We keep getting asked by banks and hotel groups for a reception robot: wheeled, with a friendly head and face display, two arms to gesture with, and a place on its chest for a screen. It greets people, turns its head at least 45° either way to face them, nods, lifts an arm, prints a queue ticket on 58 mm paper, reads a bank card and leads the way. Customers bring their own screen (VESA 100, M4) and PIN pad (it clips into an 88 x 82 mm opening and is 15 mm deep), about 3 kg together. Leave both off, but ready to mount and plug in. I expect 30 robots a year, each built to order.

It works indoors on stone and carpet that get mopped or vacuumed, with 1 in 12 ramps and open stairs nearby. It should drive at up to 1 m/s, run 8 hours, find its own charging dock, turn on the spot in a queue and always stop before a stair. Doors are 800 mm, so 700 mm wide at most, no taller than 1.7 m, and under 50 kg without screen and pad so that two people can lift it. Visitors will lean on the ledge under the screen (100 N), children will pull sideways at a hand (75 N), and someone will kick the base (100 N). It mustn't break or fall over. It needs a stop button that cuts every drive, and no gap at the neck that takes a finger. Reception staff change the paper without tools, and our technician must reach the insides with the robot standing.

It's a premium product: finish and reliability come before the last bit of cost, but 30 a year have to pay for whatever we set up. We have a general workshop with machining, sheet metal, 3D printing, painting and electronics assembly, and the usual outside suppliers for moulding, casting, forming, welding, plating and circuit boards.

# The design

**What the lobby does to it**

Three loads settle the structure: 100 N down on the ledge, 75 N sideways at a hand and 100 N against the base. I aimed for 40 kg; the pieces add up to about 45.6 kg, or 447 N, with the centre of mass about 395 mm up. With an arm raised 45° the hand is about 1,140 mm above the floor, and the pull makes 75 × 1.14 = 85 N m.

The base is round, 650 mm over its bumper. At 600 mm the robot would overturn at 84 N m in the worst direction, so the pull at a raised hand could topple it. At 650, with castors and skids about 25 mm further from the centre, the weight's lever is about 0.22 m, and 447 × 0.22 = 98 N m. At the permitted 700 mm, only 50 mm would remain on each side in a doorway; 650 leaves 75. The height is 1,500 mm.

**Turning on the spot, yet gripping a ramp**

Three wheels always touch the floor, but the driven pair must then stand off centre. With the pair 100 mm off, a 650 mm base sweeps 850 mm as it turns. So the axle goes through the centre, with four castors on a 385 mm square. If everything were rigid, the driven wheels would hang 192.5 × tan 2.5° = 8.4 mm in the air at the foot of a 5° ramp. Each hub motor therefore sits on a sprung arm with about 9 mm of travel each way.

The spring's 36 N acts 174 mm from the pivot and the wheel 112 mm: 36 × 174 / 112 = 56 N, plus about 30 N of the unit's own weight. That puts 85 N on each tyre and leaves 277 N on the castors.

With screen and pad, a 5° ramp asks 48.6 × 9.81 × sin 5° × 0.07 / 2 = 1.5 N m per wheel, and starting at 0.5 m/s² another 0.9. The motors give 3.5 N m, and 136 rpm on 140 mm tyres is 1 m/s. Their brakes hold 3 N m each.

One pair of castors lifts at 277 × 0.1925 = 53 N m. Six skids, 10 mm above the floor near the chassis edge, then catch the robot. The chassis is 5 mm zinc-plated steel: its weight helps low down, and it holds threads.

**Seeing the stair in time**

The two brakes give 2 × 3 / 0.07 = 86 N, or 1.76 m/s² at 48.6 kg. Allowing 0.2 s for sensing and switching, a stop from 1 m/s takes 200 + 284 = 484 mm. Cliff sensors in the chassis look only 81 mm ahead of the castors' contact. Even at the rim of a 700 mm base they would gain only to 173 mm.

So a fifth sensor sits 766 mm up, behind the lip of the chest cradle, tilted 40° from plumb. It meets the floor at 151 + 766 × tan 40° = 794 mm from the centre, 617 ahead of the castors' contact. The near sensors guard creeping at 0.2 m/s, as when backing onto the dock. Straight on, a stop takes 51 of their 81 mm; at an edge 45° aslant they see only 20 mm ahead, so sensors outside the castors and a slower creep must be added.

**A frame that the skin hangs on**

A welded frame would need machining after welding to hold neck and shoulders true. Load-bearing shells would have to come off for service. I use twelve identical 342 mm posts of 20 x 20 aluminium profile and three 4 mm aluminium decks, laser cut and tapped. Trays and most brackets are bent 2 mm 5052 sheet.

**A painted skin at thirty a year**

Injection moulds for shells this size can't be spread over 30 robots a year. The skirts, torso halves and cradle are ABS, 2.8 mm thick, formed over male tools and routed. That asks for 3° of draft and a split between front and rear. Small shells with bosses, hinges or undercuts are sintered PA12, which needs no tool. The rim is eight sintered segments; bonded laps close the bands under its lidar slot into a hoop against kicks.

**Ledge and screen on metal**

ABS alone would sag under a leaning visitor. A 4 mm bent aluminium bracket stands behind the chest. Two bosses carry the ledge onto it, 9 mm behind the bend where its foot meets the waist deck, so the load goes almost straight down. Four pressed-in spacers on the VESA pattern stand 0.5 mm proud of the cradle, so the screen bears on metal. Sockets for screen and pad are in the same bracket.

**A neck without a finger trap**

The head turns ±60°. That is little enough for leads to twist inside a hollow shaft of 17 mm bore, so there is no slip ring. A stepper of 0.42 N m drives it through a 3:1 belt, rated 1 N m. Speeding up the head with its yoke and shaft takes about 1.3 × 0.1² × 5 = 0.07 N m. Two 6805 bearings carry the shaft.

A servo nods the head ±15°. Holding it over takes about 1 × 9.81 × 0.09 × sin 15° = 0.23 N m, against 2 N m rated; the controller limits it to 1. The collar ends in a ball of 62 mm radius about the tilt axis and the head's opening is cut to clear a 65 mm one, so the gap stays between 3 and about 6 mm at every tilt.

**Arms that only gesture**

The hands carry nothing, so an elbow motor would add weight and a pinch point for no task. One 5 mm L-shaped aluminium plate is the bone of each arm, between sintered covers. Each shoulder has a stepper with a 20:1 gearbox: 0.28 × 20 × 0.8 = 4.5 N m. Even with all 0.6 kg of the arm at the finger tips, it needs 0.6 × 9.81 × 0.31 = 1.8 N m.

The child's pull is the hard case. Above the elbow it twists a 24 x 5 section: 75 × 190 / (0.29 × 24 × 5²) = 82 MPa shear, or 142 MPa equivalent. At the forearm's inner screw hole, bending gives 75 × 160 / (23.4 × 5² / 6) = 123 MPa, or about 260 with its notch factor of 2.1, against 240 yield. At the shoulder the moment is 23 N m on two 6002 bearings 13.5 mm apart, or 1.7 kN each against about 2.8 kN static rating. A tang between shaft and gearbox passes only torque.

**Power, leads and the stop button**

A 24 V, 30 Ah pack lies low in the base and allows 720 / 8 = 90 W on average. The stop button opens a contactor that feeds every drive; the wheel brakes then fall in while the computer stays on. Leads climb through rubber entries in the decks, clear of the printer's way out, and end in plugs. Motors, drivers, computer, printer, reader and sensors are bought.

**Building it and opening it again**

Swing units go under the chassis first, then wheels, castors and power units. Decks follow upwards, each loaded on the bench. Finished arms slide into the shoulders and are held by a clip. The frame is the jig for bonding the front shells' mounts. Rear covers go on last: eight screws open them. For paper, a wing knob opens a rear hatch and the printer draws out 180 mm.

**Check against the brief**

- Width and height: met, 650 and 1,500 mm.
- Mass: about 45.6 kg, though over my own 40; met if the leads, still to be weighed, stay under 4.4 kg.
- Speed and ramps: met by calculation on dry floors; on a freshly mopped ramp (friction 0.2) the tyres grip with 0.2 × 170 = 34 N of the 42 needed, so stronger wheel springs must come before the test.
- Turning on the spot: met with arms hanging. A hand raised 45° sweeps a radius of about 360 mm, so the arms must come down first.
- Stopping before a stair: missed when backing at a slant, else to be tested. On paper it takes 484 of 617 mm, and on a slippery floor (friction 0.4) about 603. A ramp down or a very dark floor can read as a drop, and the robot then creeps. Wet polished stone can grip less still, so the controller slows the robot to 0.5 m/s near the stairs on its map: at a friction of 0.2 it then stops in about 290 mm. Before release, braking tests on mopped stone must confirm that speed.
- 8 hours and docking: to be tested. Computer and a 24 W screen already take 49 of the 90 W; the loads must first be added up.
- Head turn: met, ±60°.
- Ledge: to be tested. The deck under the bosses is strong enough (100 × 200 / 4 / (35 × 4² / 6) = 54 MPa against 240), but a visitor may lean on the outer lip or beside the pad, away from them; the stress in the ABS there is yet to be calculated.
- Hand: to be tested with repeated pulls. On paper only the edge of a forearm screw hole yields, which doesn't break the plate, as the section around it bears 123 MPa; a 6 mm plate would keep the edge below yield too. With the arm raised, the 85 N m can tilt the robot onto its skids; overturning it sideways takes about 115, and on the slant about 98.
- Kick: to be tested; I expect the rim to give about 1.9 mm.
- Mopping: not shown; the hub motors and lidar need a splash rating.
- Stop button, neck gap, tool-free paper, access while standing: met.
- Ticket, card and pad: met. A screen over 250 mm wide may foul the cradle's raised edges and then needs longer spacers and screws; the buyer must give its size.
- Cost: not costed.

The main weakness is a hard shove. In the worst direction about 70 N at head height overturns the robot, and no base that passes these doors easily would stand up to an adult's full push. That is 70 × 1.4 = 98 N m, against the 85 of a child's slanting pull at a raised hand. That is a thin margin, so tipping in every direction must be tested before release, and ramps and the stop before a stair with it. On a 5° ramp the 98 shrink to 447 × (0.22 − 0.395 × sin 5°) = 83 N m, so the arms must stay down there (70 N m). How hard a shove it must survive is still to be asked of the buyer.

design.py (build123d, millimetres) builds the pieces and their assembly, and ends with product, the parts list, where each made piece names the folder of its shop programs. Its other words: bodies: what moves as one, the first standing still; joins: how the copies of a body hold; joints: a tree, each at 0 in the pose drawn; stops: copies that meet at the end of a range; couples: gears, screws, belts and cables; rolls: how it runs on the floor; springs: their two ends; cables: drawn only; order: each copy with the way it comes from, and how far; show: about six seconds of the product at work; along: threaded on before the wire is fixed; yearly: how many are made in a year; spec: the ratings, loads, sizes and flows of such a product; drives: what moves each axis; tools: tool points with their payload. Part 1 of 5:

FILE: design.py
"""Wheeled reception robot with a chest screen cradle, as delivered: without its screen and PIN pad. It faces -y; its left arm is at +x."""
import functools
from bisect import bisect
from collections import namedtuple
from itertools import accumulate
from math import asin, atan, atan2, cos, degrees, hypot, pi, radians, sin, tan

from build123d import *


FRONT, REAR = -1, 1
LEFT, RIGHT = 1, -1
SIDES = (LEFT, RIGHT)
X, Y, Z = Vector(1, 0, 0), Vector(0, 1, 0), Vector(0, 0, 1)


def grid(dx, dy, x=0, y=0):
    """The four corners of a hole pattern dx by dy about (x, y)."""
    return [(x + i * dx / 2, y + j * dy / 2) for i in (1, -1) for j in (-1, 1)]


def ring(d, count=4, start=45):
    """Points at even steps on a circle of diameter d."""
    return [(d / 2 * cos(radians(start + 360 * k / count)), d / 2 * sin(radians(start + 360 * k / count))) for k in range(count)]


def quarter_turn(x, y, times):
    return [(x, y), (-y, x), (-x, -y), (y, -x)][times]


def both(*points):
    """Points and their mirror images in x."""
    return [(side * x, *rest) for side in SIDES for x, *rest in points]


# ---------------------------------------------------------------- standard sizes
CLEAR = {3: 3.4, 4: 4.5, 5: 5.5, 6: 6.6}  # ISO 273 medium
PITCH = {3: 0.5, 4: 0.7, 5: 0.8, 6: 1}
INSERT_LENGTH = {3: 5, 4: 6}  # heat-set inserts, in a hole of d + 1
CLINCH_HOLE, SMALL_CLINCH_HOLE = 5.4, 4.2  # for self-clinching nuts M4 and M3
BEARINGS = {"6805": (25, 37, 7, 28.8), "6002": (15, 32, 9, 20.4), "688": (8, 16, 5, 10.6)}  # bore, outside, width, over the inner ring
NEMA_SIZE, NEMA_HOLES, NEMA_PILOT = 42, 31, 22  # NEMA 17
VESA = 100  # VESA 100, M4
GROMMET_HOLE = 14
BUTTON_D, PORT_D = 22, 16  # panel holes of the buttons, and of the main switch and charging socket
SHEET, BEND_R, LEAD_IN, GLUE = 2, 2.5, 0.5, 0.05
WASHER_D, WASHER_T, FLOAT_HOLE = 12, 1, 6  # the captive washer of an M4 screw, over a hole that lets a shell be set 1 each way

# ---------------------------------------------------------------- skin
SEAM = 0.4  # each shell stops this far short of its parting
DRAFT = 3  # of the formed shells' sides
SHELL_WALL, HEAD_WALL, ARM_WALL, VISOR_WALL = 2.8, 3, 2, 1.6
BASE_R, RIM_LOW, RIM_TOP = 323, 16, 104
WAIST_Z, WAIST_HALF, TORSO_HALF, SHOULDER_TOP = 760, 181, 178, 1222
CHEST, BACK = 47, 132  # the torso's depth in front of the parting and behind it
NECK_Y = 30  # the plane of neck and shoulders

# Rows: height, half width, depth and fullness in front, depth and fullness behind. Fullness 2 is an ellipse, 8 nearly square.
WAIST_FRONT = (114, 5.3)
SKIRT_ROWS = [
    (RIM_TOP + 2 * SEAM, BASE_R, BASE_R, 2, BASE_R, 2),
    (122, 322, 322, 2, 322, 2),
    (144, 316, 314, 2, 314, 2),
    (195, 293, 281, 2.1, 283, 2.1),
    (265, 252, 223, 2.4, 231, 2.4),
    (345, 214, 169, 3, 183, 3),
    (435, 188, 130, 4, 147, 4),
    (535, WAIST_HALF, *WAIST_FRONT, BACK, 6),
    (605, WAIST_HALF, *WAIST_FRONT, BACK, 6),
    (675, 179, 119, 6, BACK, 6),
    (722, TORSO_HALF, 128, 6, BACK, 6),
    (WAIST_Z - SEAM, TORSO_HALF, 144, 6, BACK, 6),
]
TORSO_ROWS = [
    (WAIST_Z + SEAM, TORSO_HALF, 144, 6, BACK, 6),
    (770, TORSO_HALF, 139, 6, BACK, 6),
    (786, TORSO_HALF, 114, 6.5, BACK, 6),
    (807, TORSO_HALF, 72, 7, BACK, 6),
    (827, TORSO_HALF, 52, 8, BACK, 6),
    (865, TORSO_HALF, CHEST, 8, BACK, 6),
    (990, TORSO_HALF, CHEST, 8, BACK, 6),
    (1115, TORSO_HALF, CHEST, 8, BACK, 6),
    (1150, TORSO_HALF, 45, 8, BACK, 6),
    (1178, TORSO_HALF, 39, 7, 129, 6),
    (1198, 177, 30, 6, 119, 6),
    (1211, 172, 21, 5, 101, 6),
    (1218, 163, 13, 4.5, 72, 5),
    (SHOULDER_TOP, 142, 8, 4, 12, 4),
]
HEAD_ROWS = [
    (1253, 34, 28, 2, 30, 2),
    (1260, 55, 50, 2.1, 52, 2),
    (1277, 77, 70, 2.3, 75, 2),
    (1305, 95, 84, 2.6, 97, 2.1),
    (1345, 104, 91, 2.9, 112, 2.2),
    (1390, 106, 93, 3, 117, 2.2),
    (1435, 100, 87, 3, 108, 2.2),
    (1468, 84, 74, 2.8, 87, 2.2),
    (1488, 60, 54, 2.4, 60, 2.1),
    (1497, 34, 32, 2.1, 34, 2),
    (1500, 8, 8, 2, 8, 2),
]
# Cradle, from behind the neck to the ledge's lip: (y, z) of the dished floor, of the raised edge and of the flange's foot; half width; the edge's radius.
CRADLE_HALF, CRADLE_BACK, CRADLE_FLOOR, CRADLE_SLOPE = 183, 46, -60, 42
LIP_LOW, LIP_HALF, LIP_CORNER = 757, CRADLE_HALF + 2.5, 34  # seen from the front, the lip's corners are round
LEDGE_Y, LEDGE_Z, LEDGE_FALL = -111, 807.5, 0.5  # a point of the ledge's floor, and its slope
CRADLE_ROWS = [
    (CRADLE_BACK, 1232, CRADLE_BACK, 1233, CRADLE_BACK, 1197, CRADLE_HALF, 25),
    (10, 1231, 9, 1232, 14, 1196, CRADLE_HALF, 25),
    (-23, 1220, -26, 1223, -5, 1189, CRADLE_HALF, 24),
    (-47, 1193, -54, 1198, -22, 1175, CRADLE_HALF, 21),
    (-58, 1156, -70, 1159, -32, 1151, CRADLE_HALF, 16),
    (CRADLE_FLOOR, 1118, -75, 1118, -36, 1118, CRADLE_HALF, 14),
    (CRADLE_FLOOR, 1015, -74, 1015, -36, 1015, CRADLE_HALF, 14),
    (CRADLE_FLOOR, 920, -73, 922, -36, 916, CRADLE_HALF, 14),
    (CRADLE_FLOOR, 866, -78, 875, -39, 857, CRADLE_HALF, 14),
    (-66, 837, -91, 847, -53, 819, CRADLE_HALF, 14),
    (-82, 822, -107, 830, -76, 795, CRADLE_HALF, 14),
    (-100, 813, -120, 819, -98, 779, CRADLE_HALF, 14),
    (-122, 802, -134, 808, -121, 763, CRADLE_HALF, 14),
    (-144, 791, -149, 797, -144, 749, CRADLE_HALF, 14),
    (-164, 782, -164, 785, -164, 743, 178, 14),
    (-175, 776, -175, 776, -175, 741, 168, 13),
    (-180, 771, -180, 771, -180, 740, 157, 12),
    (-182, 765, -182, 765, -182, 740, 144, 11),
]
# Arm shells: distance along the limb, half width, thickness and fullness of the inner shell, the same of the outer cover.
UPPER_ARM_ROWS = [(-222, 25, 17, 5, 7, 3), (-200, 27, 18, 5, 9, 3), (-110, 32, 18, 5, 10, 3), (-30, 36, 18, 5, 10, 3), (0, 36, 18, 5, 10, 3),
                  (18, 31, 18, 5, 10, 3), (30, 21, 17, 4, 8, 3), (36, 9, 14, 3, 5, 2.5)]
FOREARM_ROWS = [(-135, 20, 17, 3.5, 20, 3), (-110, 22, 18, 4, 19, 3.5), (-50, 23, 18, 5, 15, 3.5), (0, 23, 18, 5, 12, 3.5),
                (15, 21, 18, 4.5, 11, 3), (26, 15, 17, 4, 9, 3), (31, 7, 14, 3, 5, 2.5)]
HAND_ROWS = [(-54, 6, 6, 2.2, 6, 2.2), (-51, 13, 12, 2.5, 12, 2.5), (-43, 18, 18, 3, 18, 3), (-28, 20, 20, 3, 20, 3), (-12, 18, 18, 3, 18, 3), (0, 16, 16, 2.6, 16, 2.6)]

# Openings in the skin
SCREEN_Z, SCREEN_HOLE = 1058, 112
PAD_X, PAD_Y, PAD_SIZE = 72, -115, (88, 82, 6)  # the ledge's opening for the PIN pad: across, along the slope, corner
SLOT_Z, TICKET_X, TICKET_SLOT, CARD_X, CARD_SLOT = 686, -73, (82, 10, 4), 71, (70, 18, 5)  # width, height, corner
SONAR_X, SONAR_Z, SONAR_PITCH, SONAR_CAN, SONAR_EARS = 75, 566, 21, 10, 40
SONAR_HOLE = SONAR_CAN + 2
POD_OPENING, POD_FLANGE, POD_DEPTH = (80, 30, 6), 8, 19
STRIPES_Z, STRIPE_HEIGHT, STRIPE_T, RIM_SEGMENTS, RIM_WALL = (38, 60), 12, 2, 8, 4
VISOR_HALF, VISOR_CHIN, VISOR_BROW, VISOR_ARCH, VISOR_CORNER = 69, 1283, 1461, 11, 26
EAR_Y, EAR_Z, EAR_R = 36, 1385, 30
COLLAR_R, COLLAR_TOP, COLLAR_WAIST, COLLAR_WALL = 57, 1286, 46, 2.5
BALL_R, BALL_GAP, NECK_OPENING = 62, 3, 125  # the collar ends in a ball about the tilt axis, so that no finger gets under the head
HATCH_AT, HATCH_SIZE, HATCH_LAP, HATCH_LEDGE = (-55, 686), (160, 112, 5), 12, 7  # behind the printer
HINGE_X, HINGE_Y, HINGE_R, HINGE_PIN, KNUCKLE, HATCH_OPEN = -130.5, 130, 4, (3, 20), (42, 52), 98  # the knuckles reach from and to so far above and below the middle
LATCH_X, LATCH_LENGTH, LATCH_STEM, LATCH_OPEN, CAM_SQUARE, CAM_REACH, CAM_T = -2, 14, 11, 90, 7.5, 27, 2.5
BUMPER_T, BUMPER_SPAN, BUMPER_LEAD_ANGLE, BUMPER_WAY_R = 4, 179, -5, 294  # the upper stripe is a switching edge; its lead enters so far from a segment's middle
STOP_AT, POWER_AT, SPEAKER_Z, SPEAKER_HOLES = (-40, 1078), (40, 1000), 920, 56  # on the back; the stop button is close under a bracket that takes the blow

# ---------------------------------------------------------------- chassis and frame
# The robot weighs about 447 N, with its centre of mass 395 high. Each tyre bears 85 N, so 277 N stay on the castors:
# it takes 53 N m to lift a pair of them, 86 N m to heel the robot onto its skids, and about 115 N m to overturn it sideways, or 98 N m on the slant.
CHASSIS_R, CHASSIS_LOW, CHASSIS_T, EDGE_BREAK = 311, 66, 5, 0.3
CHASSIS_TOP = CHASSIS_LOW + CHASSIS_T
CASTORS, CASTOR_HOLES, CASTOR_R, CASTOR_TRAIL = grid(385, 385), 38, 25, 16  # as far out as they can swivel inside the rim
SKIDS, SKID_D, SKID_LOW, SKID_THREAD = both((297, 0), (109, -275), (109, 275)), 16, 10, 14  # the foot of a 5 degree ramp asks 9.1 under them
WHEEL_R, WHEEL_WIDTH, TRACK = 70, 46, 460  # 5.5 inch hub motors
AXLE_D, AXLE_FLATS, AXLE_END, BRAKE_D = 16, 14, 155, 60
SWING_X, SWING_WIDTH, SWING_TAIL, TAIL_END, SEAT_HALF = 171, 28, -23, 95, 22  # heights are from the axle; the wheel goes 9 up and down, and a 5 degree ramp asks 8.4
PIVOT_Y, PIVOT_RISE, PIVOT_D, BUSH_D, BUSH_FLANGE = -112, -34, 10, 13, 1.5  # so low that the drive lifts the body by only a third of its push
PIVOT_Z = WHEEL_R + PIVOT_RISE
FORK_GAP, FORK_CHEEK, FORK_DEPTH = SWING_WIDTH + 2 * BUSH_FLANGE + 0.2, 10, 32
FORK_WIDTH, FORK_RISE = FORK_GAP + 2 * FORK_CHEEK, CHASSIS_LOW - PIVOT_Z
FORK_SCREWS, FORK_THREAD = grid(FORK_GAP + FORK_CHEEK, 20), 13
FORK_DOWELS, FORK_DOWEL, DOWEL_DEPTH = both(((FORK_GAP + FORK_CHEEK) / 2, 0)), (6, 12), 8
DOWEL_SLOT = (6.6, 6.04)  # along and across the line of the dowels
CAP_SCREWS, CAP_THREAD, CAP_T, CAP_NOSE = grid(16, 29), 12, 15, -76
SEAT_TOP, CAP_TOP = AXLE_D / 2 - 0.5, AXLE_D / 2 + CAP_T
SPRING_Y, SPRING_WIRE, SPRING_D, SPRING_COILS, SPRING_FREE, SPRING_FITTED = 62, 1.6, 24, 9, 114, 60  # 36 N, which with the wheel's own weight is 85 N on the floor, and 70 N at full drop
SPRING_POCKET, GUIDE_D, GUIDE_BOLTS, GUIDE_FLANGE = 3, 30, 41, 4
SPRING_FOOT = WHEEL_R + SWING_TAIL - SPRING_POCKET
BUFFER_D, BUFFER_TIP, BUFFER_T, DROP_BUFFER_Y, BUMP_BUFFER_Y = 12, 10, 3, -68, 88


def swing_until(face, buffer_y, tip_z):
    """The angle at which a level face of the swing arm, so high above the axle, meets a buffer's tip."""
    y, z = buffer_y + BUFFER_TIP / 2 - PIVOT_Y, tip_z - PIVOT_Z
    return degrees(atan2(z, y) - asin((face - PIVOT_RISE) / hypot(y, z)))


SWING_RANGE = swing_until(AXLE_D / 2, DROP_BUFFER_Y, CHASSIS_TOP + BUFFER_T), swing_until(SWING_TAIL, BUMP_BUFFER_Y, CHASSIS_LOW - BUFFER_T)
CLIFF_SENSORS, CLIFF_EARS, CLIFF_HEIGHT = grid(262, 516), 28, 12
LIDAR_Y, LIDAR_HOLES, LIDAR_LEAD_X = -275, 43, 48
DOCK_Y, DOCK_HOLES, DOCK_PADS_Z = 251, 60, 12  # the pads lie lower than the rim, so that the dock's tongue passes under it
DOCK_PLUGS = {"charge": (-8, 0), "receiver": (8, 0)}
BATTERY_SIZE, BATTERY_Y, STRAPS_Y, STRAP_WIDTH, STRAP_SCREW_X = (160, 240, 95), 25, (-40, 65), 30, 95
BATTERY_PAD, PAD_FITTED = (140, 25, 6), 4  # foam under each strap, squeezed by a third
PORT_Y, PORT_X, PORT_Z, PORT_SCREWS = 305, 20, 124, both((30, 287))
RIM_SCREW_R, RIM_LUG_ANGLE, RIM_TONGUE = 302, 10, 8
HOOP_T, HOOP_HEIGHT, HOOP_LAP_T, HOOP_LAP_ANGLE = 5, 16, 2, 3  # the band under the lidar's slot, and the lap by which it is bonded behind the next segment's
FOOT_ANGLES, FOOT_SCREW_R, FOOT_T = (22.5, 157.5, 202.5, 337.5), 285, 5
RIM_ANGLES = [(k + 0.5) * 360 / RIM_SEGMENTS for k in range(RIM_SEGMENTS)]

POST, POST_LENGTH, DECK_T = 20, 342, 4  # 20 x 20 slotted profile
EQUIPMENT_LOW, WAIST_LOW, SHOULDER_LOW = (CHASSIS_TOP + POST_LENGTH + k * (POST_LENGTH + DECK_T) for k in range(3))
EQUIPMENT_TOP, WAIST_TOP, DECK_TOP = EQUIPMENT_LOW + DECK_T, WAIST_LOW + DECK_T, SHOULDER_LOW + DECK_T
LOWER_POSTS, MIDDLE_POSTS, UPPER_POSTS = both((105, -100), (105, 110)), both((136, -62), (136, 75)), both((136, -22), (136, 98))
LEFT_WAY, RIGHT_WAY = both((45, 112))  # the cable ways in the equipment deck
BOARD_WAY, COMPUTER_WAY = (45, 84), (97, 84)  # those in the waist deck, both clear of the printer's way out
LOWER_WINDOW, UPPER_WINDOW, LANE_PITCH = (64, 22, 8), (40, 30, 8), (8, 12)

BRACKET_LEG, BRACKET_WIDTH, BRACKET_HOLE, BRACKET_Y, BRACKET_X = 26, 24, 18, 20, 55
BACK_INSIDE = BACK - SHELL_WALL
TRAY_HALF, TRAY_LOW, TRAY_FRONT, TRAY_REAR, TRAY_SCREWS = 124, 640, -106, 125, both((113, -32), (113, 44))
PRINTER_SIZE, READER_SIZE, DEVICE_FRONT = (92, 125, 88), (80, 120, 70), -100
SLIDE_LENGTH, SLIDE_T, SLIDE_TRAVEL = 212, 10, 180  # drawn out, the printer has its roll and its paper feed at the hatch
PRINTER_SCREWS, READER_SCREWS = grid(70, 138, TICKET_X, -14), grid(56, 90, CARD_X, -40)
DEVICE_PLUGS = {"printer supply": (TICKET_X - 15, 10), "printer data": (TICKET_X + 15, 10), "reader": (CARD_X, -20)}
SPINE_HALF, SPINE_T, SPINE_KNEE, SPINE_FOOT = 80, 4, 796, -130  # the screen and ledge bracket
SPINE_Y = SHELL_WALL - CHEST
SPINE_TOP_SCREWS, SPINE_FOOT_SCREWS = both((50, -26)), both((50, -119))
CRADLE_SCREWS = both((68, 900), (68, 990), (68, 1086))  # from behind
VESA_HOLES = [(side * VESA / 2, z) for z in (SCREEN_Z, SCREEN_Z - VESA) for side in SIDES]  # about the middle of the cradle's floor; the upper two lie in its round hole
SPACER_D, SPACER_SPIGOT, SPACER_PROUD, BOSS_TAIL = 10, 7, 0.5, 9
BOSS_LENGTH = -CHEST - CRADLE_FLOOR - SHELL_WALL
LEDGE_ANGLE = degrees(atan(LEDGE_FALL))
LEDGE_UP = Vector(0, -LEDGE_FALL, 1).normalized()
LEDGE_BOSSES_X = (-66, 10)
LEDGE_BOSS_LENGTH = (Vector(0, LEDGE_Y, LEDGE_Z) - Vector(0, SPINE_Y, SPINE_KNEE)).dot(LEDGE_UP) - SHELL_WALL
PAD_SOCKET = Vector(60, -76, SPINE_KNEE - (SPINE_Y + 76) * LEDGE_FALL)  # on the knee, under the ledge's opening; a keypad up to 17 deep clips into that
# The far cliff sensor hangs on a tongue of the screen bracket, between the ledge's bosses, and looks at the floor ahead from behind the cradle's lip.
FAR_X, FAR_TILT = sum(LEDGE_BOSSES_X) / 2, 40  # the tilt is from the plumb line
FAR_SIZE, FAR_FOOT, FAR_DEPTH, FAR_HOLE, FAR_SCREWS = (CLIFF_EARS + 8, 13, 3), 4, 8, 13, both((CLIFF_EARS / 2, 0))
TONGUE_HEEL, TONGUE_HALF, TONGUE_LENGTH, TONGUE_SEAT = -135, 19, 24, 14  # it is bent up at its heel; length and seat are from there
TONGUE_NOTCH, NOTCH_DOWN = (44, 56, 6), 35  # through the torso's lower edge: across, along the slope, corner; its middle lies so far down the slope from the bosses
FAR_WAY = Vector(0, PAD_SOCKET.Y, PAD_SOCKET.Z)  # its lead goes down through the knee here

# Bought units in boxes: centre, the level it stands on, size of the box, screw holes in its foot, screw, and its sockets on top.
Unit = namedtuple("Unit", "at level size holes screw sockets")
UNITS = {
    "Wheel driver": Unit((0, -172), CHASSIS_TOP, (126, 97, 30), grid(140, 70), 4, {"left": (50, 35), "right": (-50, 35), "supply": (25, 35), "minus": (5, 35), "data": (-20, 35)}),
    "Main fuse": Unit((-62, 190), CHASSIS_TOP, (56, 40, 24), both((35, 0)), 4, {"in": (16, -9), "out": (-16, -9), "charger": (16, 9), "battery": (-16, 9)}),
    "Contactor": Unit((62, 186), CHASSIS_TOP, (50, 46, 50), both((32, 0)), 4,
                      {"in": (-16, 13), "minus": (0, 13), "coil": (16, 13), "return": (16, 0), "live": (-16, -13), "switched": (0, -13), "wheels": (16, -13)}),
    "Computer": Unit((62, -30), EQUIPMENT_TOP, (100, 110, 42), grid(112, 80), 4,
                     {name: (-39 + 15.5 * (k % 6), 45 - 14 * (k // 6)) for k, name in enumerate(
                         ("supply", "wheels", "lidar", "head", "screen", "pad", "board", "printer", "reader", "speaker", "button"))}),
    "Converter": Unit((66, 66), EQUIPMENT_TOP, (60, 56, 30), both((37, 0)), 4, {"in": (-18, -16), "printer": (-18, 0), "screen": (18, 0), "out": (18, -16)}),
    "Stepper driver": Unit((0, 20), WAIST_TOP, (55, 66, 21), [(0, -39), (0, 39)], 4, {"supply": (-12, 22), "motor": (12, -10)}),
}
DRIVERS_X = {"left shoulder": 62, "pan": 0, "right shoulder": -62}
BOARD_AT, BOARD_SIZE, BOARD_CORNER, BOARD_T, BOARD_HOLES, STANDOFF = (-63, -8), (120, 150), 3, 1.6, grid(110, 140) + [(13.5, 70), (13.5, -70)], 8
BOARD_TOP = EQUIPMENT_TOP + STANDOFF + BOARD_T
BOARD_PLUGS = {  # the middle of each socket
    "live": (39, 67), "switched": (22, 67), "converter": (-3, 67), "coil": (-24, 67), "stop": (-40, 67),
    "left shoulder": (-53, 48), "pan": (-53, 24), "right shoulder": (-53, 0), "servo": (-53, -21), "right sonar": (-53, -37), "rear right cliff": (-53, -51),
    "left home": (53, 44), "pan home": (53, 32), "right home": (53, 20), "dock": (53, 4), "rear bumper": (53, -9), "rear sonar": (53, -22), "left sonar": (53, -35), "rear left cliff": (53, -48),
    "far cliff": (53, -59.5),
    "front left sonar": (39, -68), "front left cliff": (26, -68), "usb": (0, -68), "front bumper": (-16, -68), "front right cliff": (-29, -68), "front right sonar": (-42, -68),
}

# ---------------------------------------------------------------- neck and head
PAN_RANGE, TILT_RANGE, OVERRUN = 60, 15, 5
NECK_D, NECK_TOP, NECK_SPIGOT, NECK_LIP, NECK_BOLTS = 56, 1200, 3, 33, 47
NECK_SEAT = DECK_TOP + 3  # the lower bearing stands here
NECK_CAP_T, NECK_BORE, NECK_HEAD_D, YOKE_BOLTS, YOKE_PILOT = 3, 17, 36, 27, 20
PULLEY_TOP, PULLEY_LOW, SET_SCREW_Z, BELT_LOW, BELT_WIDTH = 1100, 1079, 1084.5, 1092, 6
NECK_TEETH, MOTOR_TEETH, BELT_PITCH, BELT_CENTRES = 60, 20, 2, 58.6  # GT2 belt of 200
PAN_MOTOR_Y = NECK_Y + BELT_CENTRES
BELT_SLACK, BELT_TAKE_UP = 4.5, 1.5  # the motor's way in its slots: 4.5 inward lets the belt over the flanges
FLAG_D, FLAG_LENGTH, FLAG_TIP_R = 6, 35, 9.5  # it keys the pulley to the shaft, passes under the home sensor and meets the stops
PAN_STOP_D, PAN_STOP_LENGTH, PAN_STOP_R, PAN_SENSOR_R = 12, 25, 35, 39.5
PAN_STOP_ANGLE = PAN_RANGE + OVERRUN + degrees(asin((FLAG_D + PAN_STOP_D) / 2 / PAN_STOP_R))
PAN_STOPS = both((PAN_STOP_R * sin(radians(PAN_STOP_ANGLE)), NECK_Y - PAN_STOP_R * cos(radians(PAN_STOP_ANGLE))))
SENSOR_D, SENSOR_LENGTH = 8, 70  # inductive, M8 x 1
COUPLER_Z, HANGER_TURN, HANGER_LEG, HANGER_WIDTH, HANGER_HOLES = 1020, 32, 44, 26, (56, 70)  # the neck's leads plug in here, and twist from here up
YOKE_LOW, YOKE_BASE, YOKE_INSIDE, YOKE_CHEEK, YOKE_DEPTH, TILT_Z = 1226, 8, 32, 6, 28, 1290
YOKE_HALF = YOKE_INSIDE + YOKE_CHEEK
HORN_BOLTS, SERVO_SIZE, SERVO_AXIS, SERVO_EARS = 16, (38, 20.5, 40.5), 10, (10, 48)  # standard servo case
SERVO_TOP, FRAME_LEFT, FRAME_RIGHT, FRAME_TOP = 26, 15.5, -28, 55  # these and the following are from the middle of the tilt axis
SERVO_HOLES = grid(*SERVO_EARS, 0, SERVO_SIZE[2] / 2 - SERVO_AXIS)
FACE_Y, FACE_LOW, FACE_TOP = -60, 17, 172
FACE_SCREWS = grid(20, 22, (FRAME_LEFT + FRAME_RIGHT) / 2, 36)
TILT_STOP, TILT_STOP_R, TILT_PIN = TILT_RANGE + 2, 20, (4, 12)
PIN_GRIP = 0.01  # an m6 stop pin is held by its fit alone, so its hole takes the next DIN 212 hundredth reamer below its size
TILT_PIN_HOLE = TILT_PIN[0] - PIN_GRIP
DISPLAY_Z, DISPLAY_SIZE, CAMERA_Z = 80, (74, 12, 128), 156
MIC_Y = -10
DISPLAY_SCREWS, CAMERA_SCREWS, MIC_SCREWS = grid(66, 100, 0, DISPLAY_Z), both((12, CAMERA_Z)), both((24, MIC_Y))
MIC_STANDOFF, MIC_T, MIC_D, MIC_PORTS, GASKET_T, GASKET_FITTED = 20, 6, 68, ring(56, 6, 30), 6, 4.2
MIC_LOW = FACE_TOP + MIC_STANDOFF
DISPLAY_PLUGS = {"computer": (0, 80), "camera": (-16, 100), "microphones": (16, 100)}
HEAD_BOSSES = both((78, 55), (78, 125))
HEAD_LUGS, LUG_HOLE = both((72, 2), (62, 182)), 3.8  # the holes take up the scatter of two sintered shells

# ---------------------------------------------------------------- shoulders and arms; x is from the robot's middle
SHOULDER_Z, SHOULDER_RANGE, ARM_X, ELBOW_DROP, WRIST_Y, HAND_X = 1178, (-15, 45), 204, 246, -135.5, 207
BLOCK_IN, BLOCK_OUT, BLOCK_HALF, BLOCK_TOP, BLOCK_LIP, MOUNT_SPIGOT = 136, 162, 28, 21, 2, 1.5
MOUNT_IN, MOUNT_BASE, MOUNT_GAP, MOUNT_SIZE = 111, 5, 29, (52, 36)
MOUNT_SCREWS, BLOCK_SCREWS = grid(41, 22), [((BLOCK_IN + BLOCK_OUT) / 2, y) for y in (-18, 18)]
GEARBOX_BOLTS, GEARBOX_SHAFT, GEARBOX_LENGTH, GEARMOTOR_PLUG_X = 28, 8, 40, 48
KEY_WIDTH, KEY_TOP, KEYWAY_TOP = 3, 5.2, 5.4  # DIN 6885 3 x 3, from the axis
SHAFT_END, SHOULDER_D, FLANGE_D, FLANGE_T, FLANGE_BOLTS, FLANGE_PILOT = 128, 19, 42, 5, 31, 12
# A hand that forces the arm turns the motor back at about 7 N m, half of what gearbox and key bear; the encoder keeps count, and a cross pin meets its stops 5 degrees past the range.
COLLAR_D, COLLAR_NOSE, COLLAR_IN, COLLAR_OUT, COLLAR_SCREW_X, COLLAR_SCREW_D = 28, 114, 119.5, 133, 123.5, 4
TANG, TANG_PLAY, HOME_FLAT, HOME_TURN = 9, 0.1, 11, 32  # the home sensor meets the flat's edge in mid range
SHOULDER_MIDDLE, SHOULDER_SWEEP = sum(SHOULDER_RANGE) / 2, (SHOULDER_RANGE[1] - SHOULDER_RANGE[0]) / 2 + OVERRUN
ARM_PIN, ARM_PIN_X, ARM_STOP, ARM_STOP_R = (8, 40), 167, (6, 35), 28
ARM_PIN_HOLE, ARM_STOP_HOLE = ARM_PIN[0] - PIN_GRIP, ARM_STOP[0] - PIN_GRIP
ARM_STOP_ANGLE = radians(SHOULDER_SWEEP) + asin((ARM_PIN[0] + ARM_STOP[0]) / 2 / ARM_STOP_R)
ARM_STOPS = both((ARM_STOP_R * sin(ARM_STOP_ANGLE), -ARM_STOP_R * cos(ARM_STOP_ANGLE)))
ARM_PLATE_IN, ARM_PLATE_T, ARM_PLATE_HALF = 198, 5, 10
ELBOW_HALF, ELBOW_R = 14, 10  # the plate widens from the wrist to the elbow, where a push on the hand bends it most
UPPER_ARM_SCREWS, FOREARM_SCREWS, HAND_SCREW_Y = (-60, -190), (-30, -105), -149
SHOULDER_SENSORS = both((COLLAR_SCREW_X, NECK_Y))
DECK_LEADS = {"left shoulder": (GEARMOTOR_PLUG_X, NECK_Y), "right shoulder": (-GEARMOTOR_PLUG_X, NECK_Y), "pan": (50, PAN_MOTOR_Y), "pan home": (62, -6)}


# ================================================================ sculpted surfaces
def eased(rows, count):
    """count rows on curves that pass through the given ones and never overshoot them."""
    moves = [Vector(b[0] - a[0], b[1] - a[1], max(b[2] - a[2], b[4] - a[4], key=abs)) for a, b in zip(rows, rows[1:])]
    steps = [move.length ** 0.5 for move in moves]
    rates = [[(v - u) / h for u, v in zip(a, b)] for a, b, h in zip(rows, rows[1:], steps)]
    slopes = [rates[0], *([2 * p * q / (p + q) if p * q > 0 else 0 for p, q in zip(a, b)] for a, b in zip(rates, rates[1:])), rates[-1]]
    run, out = [0, *accumulate(steps)], []
    for i in range(count):
        s = i * run[-1] / (count - 1)
        k = min(bisect(run, s), len(steps)) - 1
        t, h = (s - run[k]) / steps[k], steps[k]
        out.append([(1 + 2 * t) * (1 - t) ** 2 * a + t * (1 - t) ** 2 * h * p + t * t * (3 - 2 * t) * b + t * t * (t - 1) * h * q
                    for a, b, p, q in zip(rows[k], rows[k + 1], slopes[k], slopes[k + 1])])
    return out


def quarter(half, depth, fullness, lean, count):
    """Points (x, y) of a quarter outline from the parting to the middle, closer together round the corner. The side leans in by lean."""
    fine = []
    for k in range(241):
        c, s = cos(k * pi / 480), sin(k * pi / 480)
        r = (abs(c) ** fullness + s ** fullness) ** (-1 / fullness)
        fine.append(((half - lean * depth * r * s) * r * c, depth * r * s))
    headings = [atan2(a[0] - b[0], b[1] - a[1]) for a, b in zip(fine, fine[1:])]
    lengths = list(accumulate(hypot(b[0] - a[0], b[1] - a[1]) for a, b in zip(fine, fine[1:])))
    run = [0, *(length / lengths[-1] + 0.3 * (heading - headings[0]) for length, heading in zip(lengths, headings))]
    spots = [(bisect(run, s := run[-1] * k / count) - 1, s) for k in range(count)]
    return [tuple(u + (v - u) * (s - run[i]) / (run[i + 1] - run[i]) for u, v in zip(fine[i], fine[i + 1])) for i, s in spots] + [(0, depth)]


def half_net(rows, side, draft=0, gap=SEAM, along=40, across=12):
    """The net of points on the front or the rear half of a body that stands along z and parts at y = 0."""
    net = []
    for z, half, *shape in eased(rows, along):
        depth, fullness = shape[:2] if side == FRONT else shape[2:]
        points = quarter(half, depth - gap, fullness, tan(radians(draft)) * min((fullness - 2) / 2, 1), across)
        net.append([Vector(-side * x, side * (y + gap), z) for x, y in [(-x, y) for x, y in points] + points[-2::-1]])
    return net


def run_at(points, k):
    """The direction of a line of points at its k-th."""
    if k in (0, len(points) - 1):
        way = 1 if k == 0 else -1
        return (points[k + way] * 4 - points[k] * 3 - points[k + 2 * way]).normalized() * way
    return (points[k + 1] - points[k]).normalized() + (points[k] - points[k - 1]).normalized()


def slid(row, towards, axis, level):
    """The points of row, each moved along the line to its neighbour until it lies at level along axis."""
    return [p + (q - p) * ((level - p.dot(axis)) / (q - p).dot(axis)) for p, q in zip(row, towards)]


def inset(net, wall, ends=("cut", "cut"), parting=True, axis=Z):
    """The net that lies wall further in, square to the surface. Its rows follow each other along axis; an end is "cut" level, "shut" by a flat cap or "free"."""
    columns = list(zip(*net))
    inner = [[p - run_at(row, j).cross(run_at(columns[j], i)).normalized() * wall for j, p in enumerate(row)] for i, row in enumerate(net)]
    for end, way, how in zip((0, -1), (1, -1), ends):
        level = net[end][0].dot(axis) + way * wall * (how == "shut")
        if how == "cut":
            inner[end] = slid(inner[end], inner[end + way], axis, level)
        if how == "shut":
            while min((p.dot(axis) - level) * way for p in inner[end + way]) < 0.02:
                del inner[end]
            inner[end] = [p + axis * (level - p.dot(axis)) for p in inner[end]]
    for row in inner if parting else ():
        row[0], row[-1] = slid((row[0], row[-1]), (row[1], row[-2]), Y, net[0][0].Y)
    return inner


def between(a, b, c, t):
    """The point at t of the way from a to b, on the parabola through a, b and c."""
    h, k = (b - a).length, (c - b).length
    return a + (b - a) * t + ((c - b) / k - (b - a) / h) * (t * (t - 1) * h * h / (h + k))


def ribs(net):
    """A spline through each row. Three more at each end keep a loft through them from curling there."""
    first, last = ([[between(*points, t) for points in zip(*rows)] for t in (0.04, 0.16, 0.45)] for rows in (net[:3], net[:-4:-1]))
    return [Edge.make_spline(row, parameters=list(range(len(row)))) for row in (net[0], *first, *net[1:-1], *last[::-1], net[-1])]


def skin(net):
    """The smooth face through a net, and its edges: first row, last row, first column, last column."""
    face = Shell.make_loft([Wire([rib]) for rib in ribs(net)]).face()
    i, j = len(net) // 2, len(net[0]) // 2
    return face, [face.edges().sort_by_distance(p)[0] for p in (net[0][j], net[-1][j], net[i][0], net[i][-1])]


def layer(net, top, bottom, ends=("cut", "cut"), **how):
    """The wall that lies between two depths under a net."""
    nets = [inset(net, depth, ends, **how) if depth else net for depth in (top, bottom)]
    (outer, outer_edges), (inner, inner_edges) = map(skin, nets)
    faces = [outer, inner]
    for k, pair in enumerate(zip(outer_edges, inner_edges)):
        if k < 2 and ends[k] == "shut":
            chords = [Edge.make_line(n[-k][0], n[-k][-1]) for n in nets]
            faces += [Face(Wire([edge, chord])) for edge, chord in zip(pair, chords)]
            pair = chords
        faces.append(Face.make_surface_from_curves(*pair))
    return Solid(Shell(faces)).fix()


def filled(net):
    """The solid between a net and the chords of its rows."""
    return Solid.make_loft([Wire([rib, Edge.make_line(rib @ 1, rib @ 0)]) for rib in ribs(net)])


def cradle_net():
    """Across the cradle: foot, flange, rounded edge, slope, dished floor, and the same on the other side."""
    net = []
    for z, y, rim_y, rim_z, foot_y, foot_z, half, radius in eased([(r[1], r[0], *r[2:]) for r in CRADLE_ROWS], 56):
        floor, rim, foot = Vector(0, y, z), Vector(0, rim_y, rim_z), Vector(0, foot_y, foot_z)
        deep = (foot - rim).length
        down, edge = (foot - rim) / deep, min(radius, 0.8 * deep)
        lean = (deep - edge) * tan(radians(DRAFT))
        crest = half - radius - lean
        row = [rim + down * (edge + (deep - edge) * f) + Vector(half - lean * (1 - f), 0, 0) for f in (1, 0.65, 0.35, 0.13)]
        row += [rim + down * edge * (1 - sin(radians(a))) + Vector(crest + radius * cos(radians(a)), 0, 0) for a in (0, 22, 45, 68, 90)]
        row += [rim + (floor - rim) * ((1 - cos(pi * f)) / 2) + Vector(crest - CRADLE_SLOPE * f, 0, 0) for f in (0.12, 0.27, 0.45, 0.63, 0.82, 1)]
        row += [floor + Vector((crest - CRADLE_SLOPE) * f, 0, 0) for f in (0.92, 0.8, 0.62, 0.35, 0)]
        net.append(row + [Vector(-p.X, p.Y, p.Z) for p in row[-2::-1]])
    return net


# ================================================================ features, used inside a BuildPart
def block(x, y, z, mode=Mode.ADD):
    """A box between two x, two y and two z; one number stands for a width about zero."""
    (x0, x1), (y0, y1), (z0, z1) = (sorted(v) if isinstance(v, tuple) else (-v / 2, v / 2) for v in (x, y, z))
    add(Solid.make_box(x1 - x0, y1 - y0, z1 - z0, Plane((x0, y0, z0))), mode=mode)


def rods(starts, way, d, length, mode=Mode.ADD):
    add([Solid.make_cylinder(d / 2, length, Plane(Vector(start), z_dir=way)) for start in starts], mode=mode)


def holes(starts, way, d, depth):
    rods(starts, way, d, depth, Mode.SUBTRACT)


def tapped(starts, way, d, depth):
    """Blind threads, with the tap drill three pitches deeper."""
    holes(starts, way, d, depth)
    holes(starts, way, d - PITCH[d], depth + 3 * PITCH[d])


def insert_holes(starts, way, d):
    holes(starts, way, d + 1, INSERT_LENGTH[d] + 2)


def lead_in(start, way, d):
    """The chamfer at the mouth of a bore."""
    add(Solid.make_cone(d / 2 + LEAD_IN, d / 2, LEAD_IN, Plane(Vector(start), z_dir=way)), mode=Mode.SUBTRACT)


def on_x(x, points):
    return [(x, y, z) for y, z in points]


def on_y(y, points):
    return [(x, y, z) for x, z in points]


def on_z(z, points):
    return [(x, y, z) for x, y in points]


def plane_x(x):
    """Sketches on it are in (y, z), and extrude toward +x."""
    return Plane.YZ.offset(x)


def plane_y(y):
    """Sketches on it are in (x, z), and extrude toward -y."""
    return Plane.XZ.offset(-y)


def outline(corners, plane=Plane.XY):
    """A face through corners (u, v), or (u, v, radius) where the corner is round."""
    face = Face(Wire.make_polygon([corner[:2] for corner in corners]))
    for u, v, radius in (corner for corner in corners if len(corner) == 3):
        face = face.fillet_2d(radius, [face.vertices().sort_by_distance((u, v, 0))[0]])
    return plane * (face if face.normal_at().Z > 0 else -face)


def window(size, at=(0, 0), plane=Plane.XY, grow=0):
    """A rectangle (width, height, corner radius) about at, grown all round."""
    w, h, r = size[0] / 2 + grow, size[1] / 2 + grow, size[2] + grow
    return outline([(at[0] + i * w, at[1] + j * h, r) for i, j in ((-1, -1), (1, -1), (1, 1), (-1, 1))], plane)


def bent(path, plane, t=SHEET, radius=BEND_R):
    """The section of a bent strip: path runs along one face, and the metal lies to its left."""
    points = [Vector(p) for p in path]
    ways = [(b - a).normalized() for a, b in zip(points, points[1:])]
    near, far = [], []
    for p, a, b in zip(points, ways[:1] + ways, ways + ways[-1:]):
        q, turn = p + Z.cross(a + b) * (t / (1 + a.dot(b))), a.cross(b).Z
        radii = [(), ()] if abs(turn) < 1e-6 else [(radius + t,), (radius,)][::1 if turn > 0 else -1]
        near.append((p.X, p.Y, *radii[0]))
        far.append((q.X, q.Y, *radii[1]))
    return outline(near + far[::-1], plane)


def turned(profile, mode=Mode.ADD):
    """Revolves corners (diameter, z), or (diameter, z, radius), about z."""
    revolve(outline([(d / 2, *rest) for d, *rest in profile], Plane.XZ), Axis.Z, mode=mode)


def tube_profile(outside, bore, length, edge=0.3):
    """A plain sleeve with broken edges."""
    return [(bore + 2 * edge, 0), (outside - 2 * edge, 0), (outside, edge), (outside, length - edge), (outside - 2 * edge, length),
            (bore + 2 * edge, length), (bore, length - edge), (bore, edge)]


def prism(face, way):
    return Solid.extrude(face, way)


def at(point, up=Z, x=None):
    """The place of a piece whose z points along up."""
    return Location(Plane(Vector(point), x_dir=x or (X if abs(Vector(up).X) < 0.5 else Z), z_dir=up))


# ================================================================ shells
def skirt_net(side):
    return half_net(SKIRT_ROWS, side, DRAFT)


def torso_net(side):
    return half_net(TORSO_ROWS, side, DRAFT, along=56)


TORSO_ENDS, HEAD_ENDS, ARM_ENDS = ("cut", "shut"), ("free", "shut"), ("cut", "shut")
CRADLE_ENDS = dict(ends=("cut", "shut"), parting=False, axis=-Y)
FRONT_SONAR_HOLES = both(*[(SONAR_X, SONAR_Z + k * SONAR_PITCH / 2) for k in (-1, 1)])
REAR_SONAR_HOLES = [(0, SONAR_Z + k * SONAR_PITCH / 2) for k in (-1, 1)]
PORT_HOLE, LEDGE_BOSS_D = 24, 16
BACK_SCREWS = both((BRACKET_X, WAIST_TOP + BRACKET_HOLE), (BRACKET_X, DECK_TOP + BRACKET_HOLE))
GRILLE = [(x, SPEAKER_Z + z) for x, z in [(0, 0), *ring(20, 6, 0), *ring(40, 12, 0)]]
LEDGE = Plane((0, LEDGE_Y, LEDGE_Z), x_dir=X, z_dir=LEDGE_UP)
FAR_SEAT = Pos(FAR_X, TONGUE_HEEL, WAIST_TOP) * Rot(-FAR_TILT, 0, 0) * Pos(0, -TONGUE_SEAT, 0)  # on the tongue's underside

# The outlines that are routed into the formed shells
POD_WINDOW, HATCH_WINDOW = window(POD_OPENING, (0, SONAR_Z), Plane.YZ), window(HATCH_SIZE, HATCH_AT, Plane.XZ)
SLOT_WINDOWS = [window(TICKET_SLOT, (TICKET_X, SLOT_Z), Plane.XZ), window(CARD_SLOT, (CARD_X, SLOT_Z), Plane.XZ)]
SHOULDER_WINDOW, NECK_WINDOW = window((2 * NECK_Y + 25, 25, 12), (0, SHOULDER_Z), Plane.YZ), window((100, 60, 12), (0, SHOULDER_TOP), Plane.XZ)
TONGUE_WINDOW = window(TONGUE_NOTCH, (FAR_X, -NOTCH_DOWN), LEDGE)
PAD_WINDOW = window(PAD_SIZE, (PAD_X, (PAD_Y - LEDGE_Y) / cos(radians(LEDGE_ANGLE))), LEDGE)
NECK_HOLE, LEDGE_HOLE = 2 * COLLAR_R + 2, LEDGE_BOSS_D + 8
COLLAR_WINDOW = (Pos(0, NECK_Y / 2 - 1, SHOULDER_Z) * SlotCenterToCenter(NECK_Y + 2, NECK_HOLE, rotation=90)).face()
CHEST_HOLES = [(BOSS_TAIL + 1, CRADLE_SCREWS), (SPACER_D + 2, VESA_HOLES), (PORT_HOLE, [(0, SCREEN_Z)])]
LEDGE_HOLES = [*(LEDGE.origin + X * x for x in LEDGE_BOSSES_X), PAD_SOCKET + LEDGE_UP * LEDGE_BOSS_LENGTH]
BACK_HOLES = [(FLOAT_HOLE, BACK_SCREWS), (BUTTON_D + 0.3, [STOP_AT, POWER_AT]), (5, GRILLE), (CLEAR[3], grid(SPEAKER_HOLES, SPEAKER_HOLES, 0, SPEAKER_Z))]


def hem_screw():
    """The place of a screw on the skirt's hem, about +x and square to the skin."""
    low, middle, high = (Vector(hypot(row[3].X, row[3].Y), 0, row[3].Z) for row in skirt_net(REAR)[1:4])
    return at(middle, Y.cross(run_at((low, middle, high), 1)), Y)


HEM_SCREW = hem_screw()
HEM_INSERT = HEM_SCREW * Pos(0, 0, -SHELL_WALL - 0.3)
FEET = [Rot(0, 0, angle) for angle in FOOT_ANGLES]
HEM_SCREWS = [foot * HEM_SCREW for foot in FEET]


def hem_holes(places):
    for place in places:
        holes([(place * Pos(0, 0, 1)).position], -place.z_axis.direction, FLOAT_HOLE, 2 * SHELL_WALL)


def make_skirt_front():
    with BuildPart() as shell:
        add(layer(skirt_net(FRONT), 0, SHELL_WALL))
        extrude(SLOT_WINDOWS, BASE_R, mode=Mode.SUBTRACT)
        holes(on_y(0, FRONT_SONAR_HOLES), -Y, SONAR_HOLE, BASE_R)
        hem_holes(HEM_SCREWS[2:])
        extrude(POD_WINDOW, BASE_R, both=True, mode=Mode.SUBTRACT)
    return shell.part


def make_skirt_rear():
    with BuildPart() as shell:
        add(layer(skirt_net(REAR), 0, SHELL_WALL))
        extrude(HATCH_WINDOW, -BASE_R, mode=Mode.SUBTRACT)
        holes(on_y(0, REAR_SONAR_HOLES), Y, SONAR_HOLE, BASE_R)
        holes(on_y(0, both((PORT_X, PORT_Z))), Y, PORT_HOLE, BASE_R + 5)
        hem_holes(HEM_SCREWS[:2])
        extrude(POD_WINDOW, BASE_R, both=True, mode=Mode.SUBTRACT)
    return shell.part


def make_torso_front():
    """All its openings lie behind the cradle"""
    with BuildPart() as shell:
        add(layer(torso_net(FRONT), 0, SHELL_WALL, TORSO_ENDS))
        extrude(NECK_WINDOW, CHEST, mode=Mode.SUBTRACT)
        extrude(TONGUE_WINDOW, -LEDGE_BOSS_LENGTH, mode=Mode.SUBTRACT)
        for d, points in CHEST_HOLES:
            holes(on_y(0, points), -Y, d, 2 * CHEST)
        holes(LEDGE_HOLES, -LEDGE_UP, LEDGE_HOLE, LEDGE_BOSS_LENGTH)
    return shell.part


def make_torso_rear():
    with BuildPart() as shell:
        add(layer(torso_net(REAR), 0, SHELL_WALL, TORSO_ENDS))
        extrude(COLLAR_WINDOW, 60, mode=Mode.SUBTRACT)  # open to the front, so that the shell draws off past the collar
        extrude(SHOULDER_WINDOW, BASE_R, both=True, mode=Mode.SUBTRACT)
        for d, points in BACK_HOLES:
            holes(on_y(BACK / 2, points), Y, d, BACK)
    return shell.part

def make_cradle():
    with BuildPart() as shell:
        add(layer(cradle_net(), 0, SHELL_WALL, **CRADLE_ENDS))
        extrude(window((2 * LIP_HALF, 600, LIP_CORNER), (0, LIP_LOW + 300), plane_y(100)), 400, mode=Mode.INTERSECT)
        holes([(0, 0, SCREEN_Z)], -Y, SCREEN_HOLE, 100)
        extrude(PAD_WINDOW, 12, both=True, mode=Mode.SUBTRACT)
        holes([(0, NECK_Y, SHOULDER_Z)], Z, NECK_HOLE, 60)
        holes(on_y(0, VESA_HOLES[2:]), -Y, SPACER_D + 2, 100)
    return shell.part


LEDGE_BOSS = tube_profile(LEDGE_BOSS_D, 8, LEDGE_BOSS_LENGTH - GLUE)
BOSS_TOP, SPACER_TOP = SHELL_WALL + BOSS_LENGTH - GLUE, SPINE_Y - CRADLE_FLOOR + SPACER_PROUD
CRADLE_BOSS = [(0, 0), (BOSS_TAIL - 1, 0), (BOSS_TAIL, LEAD_IN), (BOSS_TAIL, SHELL_WALL + GLUE), (20, SHELL_WALL + GLUE), (20, BOSS_TOP - 0.3), (19.4, BOSS_TOP), (0, BOSS_TOP)]
SCREEN_SPACER = [(CLEAR[4], -SPINE_T), (SPACER_SPIGOT - 0.6, -SPINE_T), (SPACER_SPIGOT + 0.03, 0.3 - SPINE_T), (SPACER_SPIGOT + 0.03, 0), (SPACER_D, 0), (SPACER_D, SPACER_TOP - LEAD_IN),
                 (SPACER_D - 1, SPACER_TOP), (CLEAR[4], SPACER_TOP)]


def make_cradle_boss():
    """Bonded behind the cradle. Its tail passes through the torso and is screwed to the screen bracket, metal to metal"""
    with BuildPart() as boss:
        turned(CRADLE_BOSS)
        holes([(0, 0, 0)], Z, 4, BOSS_TOP)
    return boss.part


def make_screen_spacer():
    """Pressed into the screen bracket. The screen stands on four, clear of the shells, and its M4 x 30 screws come through them from behind"""
    with BuildPart() as spacer:
        turned(SCREEN_SPACER)
    return spacer.part


def make_ledge_boss():
    with BuildPart() as boss:
        turned(LEDGE_BOSS)
    return boss.part


def make_rim_segment():
    """An eighth of the rim, about +x. Its tongue centres the skirt's hem. The lidar looks out through the slot behind the lower strip; one rib crosses that, which leaves 150 degrees clear ahead."""
    # The rim is parted from the skirt, and in eight so that it fits the printer
    span, inside = 360 / RIM_SEGMENTS - 0.2, BASE_R - RIM_WALL
    floor, tongue, clear = BASE_R - STRIPE_T - GLUE, BASE_R - SHELL_WALL - 0.6, CHASSIS_R + 1
    hoop, hoop_top = BASE_R - HOOP_T, RIM_LOW + HOOP_HEIGHT
    grooves = [corner for z in STRIPES_Z for low, high in [(z - STRIPE_HEIGHT / 2 - 0.2, z + STRIPE_HEIGHT / 2 + 0.2)]
               for corner in ((BASE_R, low), (floor, low), (floor, high), (BASE_R, high))]
    section = [(hoop, RIM_LOW), (BASE_R, RIM_LOW, 4), *grooves, (BASE_R, RIM_TOP, 1), (tongue, RIM_TOP), (tongue, RIM_TOP + RIM_TONGUE - 3), (tongue - 1.5, RIM_TOP + RIM_TONGUE),
               (tongue - 3, RIM_TOP + RIM_TONGUE), (tongue - 3, RIM_TOP - 3), (inside, RIM_TOP - 6), (inside, hoop_top), (hoop, hoop_top)]
    back = [(clear, CHASSIS_TOP + 10), (floor - 0.3, CHASSIS_TOP + 24)]
    lug = [(RIM_SCREW_R - 7, CHASSIS_LOW - 10), (RIM_SCREW_R - 7, CHASSIS_LOW), (clear, CHASSIS_LOW), *back, (floor - 0.3, STRIPES_Z[0] + 5), (clear, STRIPES_Z[0] + 5)]
    lip = [(inside - 12, RIM_LOW), (inside, RIM_LOW), (inside, RIM_LOW + RIM_WALL), (inside - 12, RIM_LOW + RIM_WALL)]
    rib = [(clear, RIM_LOW + 2), *back, (floor - 0.3, RIM_LOW + 2)]
    lap_root, lap_end = ([(hoop - HOOP_LAP_T, RIM_LOW), (face, RIM_LOW), (face, hoop_top), (hoop - HOOP_LAP_T, hoop_top)] for face in (hoop, hoop - GLUE))
    with BuildPart() as rim:
        revolve(outline(section, Plane.XZ.rotated((0, 0, -span / 2))), Axis.Z, span)
        revolve(window((20, 8, 1), (BASE_R, STRIPES_Z[0]), Plane.XZ.rotated((0, 0, -span))), Axis.Z, 2 * span, mode=Mode.SUBTRACT)
        # Bonded laps close the eight bands under the slot to a hoop, which bears a kick and keeps it off the strips
        revolve(outline(lap_root, Plane.XZ.rotated((0, 0, span / 2 - HOOP_LAP_ANGLE))), Axis.Z, HOOP_LAP_ANGLE)
        revolve(outline(lap_end, Plane.XZ.rotated((0, 0, span / 2))), Axis.Z, HOOP_LAP_ANGLE)
        revolve(outline(lip, Plane.XZ.rotated((0, 0, -14))), Axis.Z, 28)  # it stops short of the castors
        extrude(outline(rib, Plane.XZ), 6, both=True)
        for way in SIDES:
            extrude(outline(lug, Plane.XZ.rotated((0, 0, way * RIM_LUG_ANGLE))), 7, both=True)
            insert_holes(on_z(CHASSIS_LOW, ring(2 * RIM_SCREW_R, 1, way * RIM_LUG_ANGLE)), -Z, 4)
        holes([(0, 0, STRIPES_Z[1])], X.rotate(Axis.Z, BUMPER_LEAD_ANGLE), 5, BASE_R)
    return rim.part


STRIP_SPAN = 360 / RIM_SEGMENTS - 0.4


def make_rim_strip():
    """Dark acrylic that lets infrared through. Each bridges two segments, so that no joint lies before the lidar or the dock's receiver."""
    with BuildPart() as strip:
        with BuildSketch(Plane.XZ.rotated((0, 0, -STRIP_SPAN / 2))):
            with Locations((BASE_R - STRIPE_T / 2, 0)):
                Rectangle(STRIPE_T, STRIPE_HEIGHT)
        revolve(axis=Axis.Z, revolution_arc=STRIP_SPAN)
    return strip.part


def make_skirt_foot():
    """It stands on the chassis inside the skirt's hem, about +x, and is set out to the hem in its slot"""
    hem = [(hypot(row[3].X, row[3].Y) - GLUE, row[3].Z) for row in inset(skirt_net(FRONT), SHELL_WALL)[1:] if row[3].Z < 138]
    top, low, heel, toe = hem[-1][1], hem[0][1], CHASSIS_R - 1, FOOT_SCREW_R - 10
    with BuildPart() as foot:
        with BuildSketch(Plane.XZ.rotated((0, 0, -4))):
            with BuildLine():
                Spline(*hem)
                Polyline(hem[-1], (heel - 1, top), (heel - 1, low), hem[0])
            make_face()
        revolve(axis=Axis.Z, revolution_arc=8)
        block((heel + 4, BASE_R), 60, (RIM_TOP, RIM_TOP + RIM_TONGUE + 1), Mode.SUBTRACT)  # over the rim's tongue
        extrude(outline([(toe, CHASSIS_TOP), (heel, CHASSIS_TOP), (heel, top - 1), (heel - 5, top - 1), (heel - 14, CHASSIS_TOP + FOOT_T, 2), (toe, CHASSIS_TOP + FOOT_T)], Plane.XZ), 9, both=True)
        extrude(window((CLEAR[4] + 3, CLEAR[4], 2.2), (FOOT_SCREW_R, 0), Plane.XY.offset(CHASSIS_TOP)), FOOT_T, mode=Mode.SUBTRACT)
        holes([HEM_SCREW.position], -HEM_SCREW.z_axis.direction, 5, SHELL_WALL + INSERT_LENGTH[4] + 1.5)
    return foot.part


def lap(net, low, high, lean):
    """Bonded inside a front shell's edge at +x, between two heights; the rear shell laps over its other half"""
    half, thick, sections = 11, 4, []
    for row in net:
        a, b, c = row[:3]
        if low < a.Z < high:
            ridge = abs(a.X) - 2 * GLUE
            slopes = [(abs(a.X) - abs(p.X)) / abs(p.Y - a.Y) for p in (b, c)]
            edge = ridge - half * max(slopes[0] - (slopes[1] - slopes[0]) * 0.7, lean)
            sections.append(Wire.make_polygon([(x, y, a.Z) for x, y in ((ridge, 0), (edge, half), (edge - thick, half), (edge - thick, -half), (edge, -half))]))
    add(Solid.make_loft(sections))


def make_lap_strip():
    with BuildPart() as strip:
        lap(inset(skirt_net(FRONT), SHELL_WALL), 150, 500, 0.02)
    return strip.part


def make_torso_strip():
    with BuildPart() as strip:
        lap(inset(torso_net(FRONT), SHELL_WALL, TORSO_ENDS), 830, 1100, tan(radians(DRAFT)))
    return strip.part
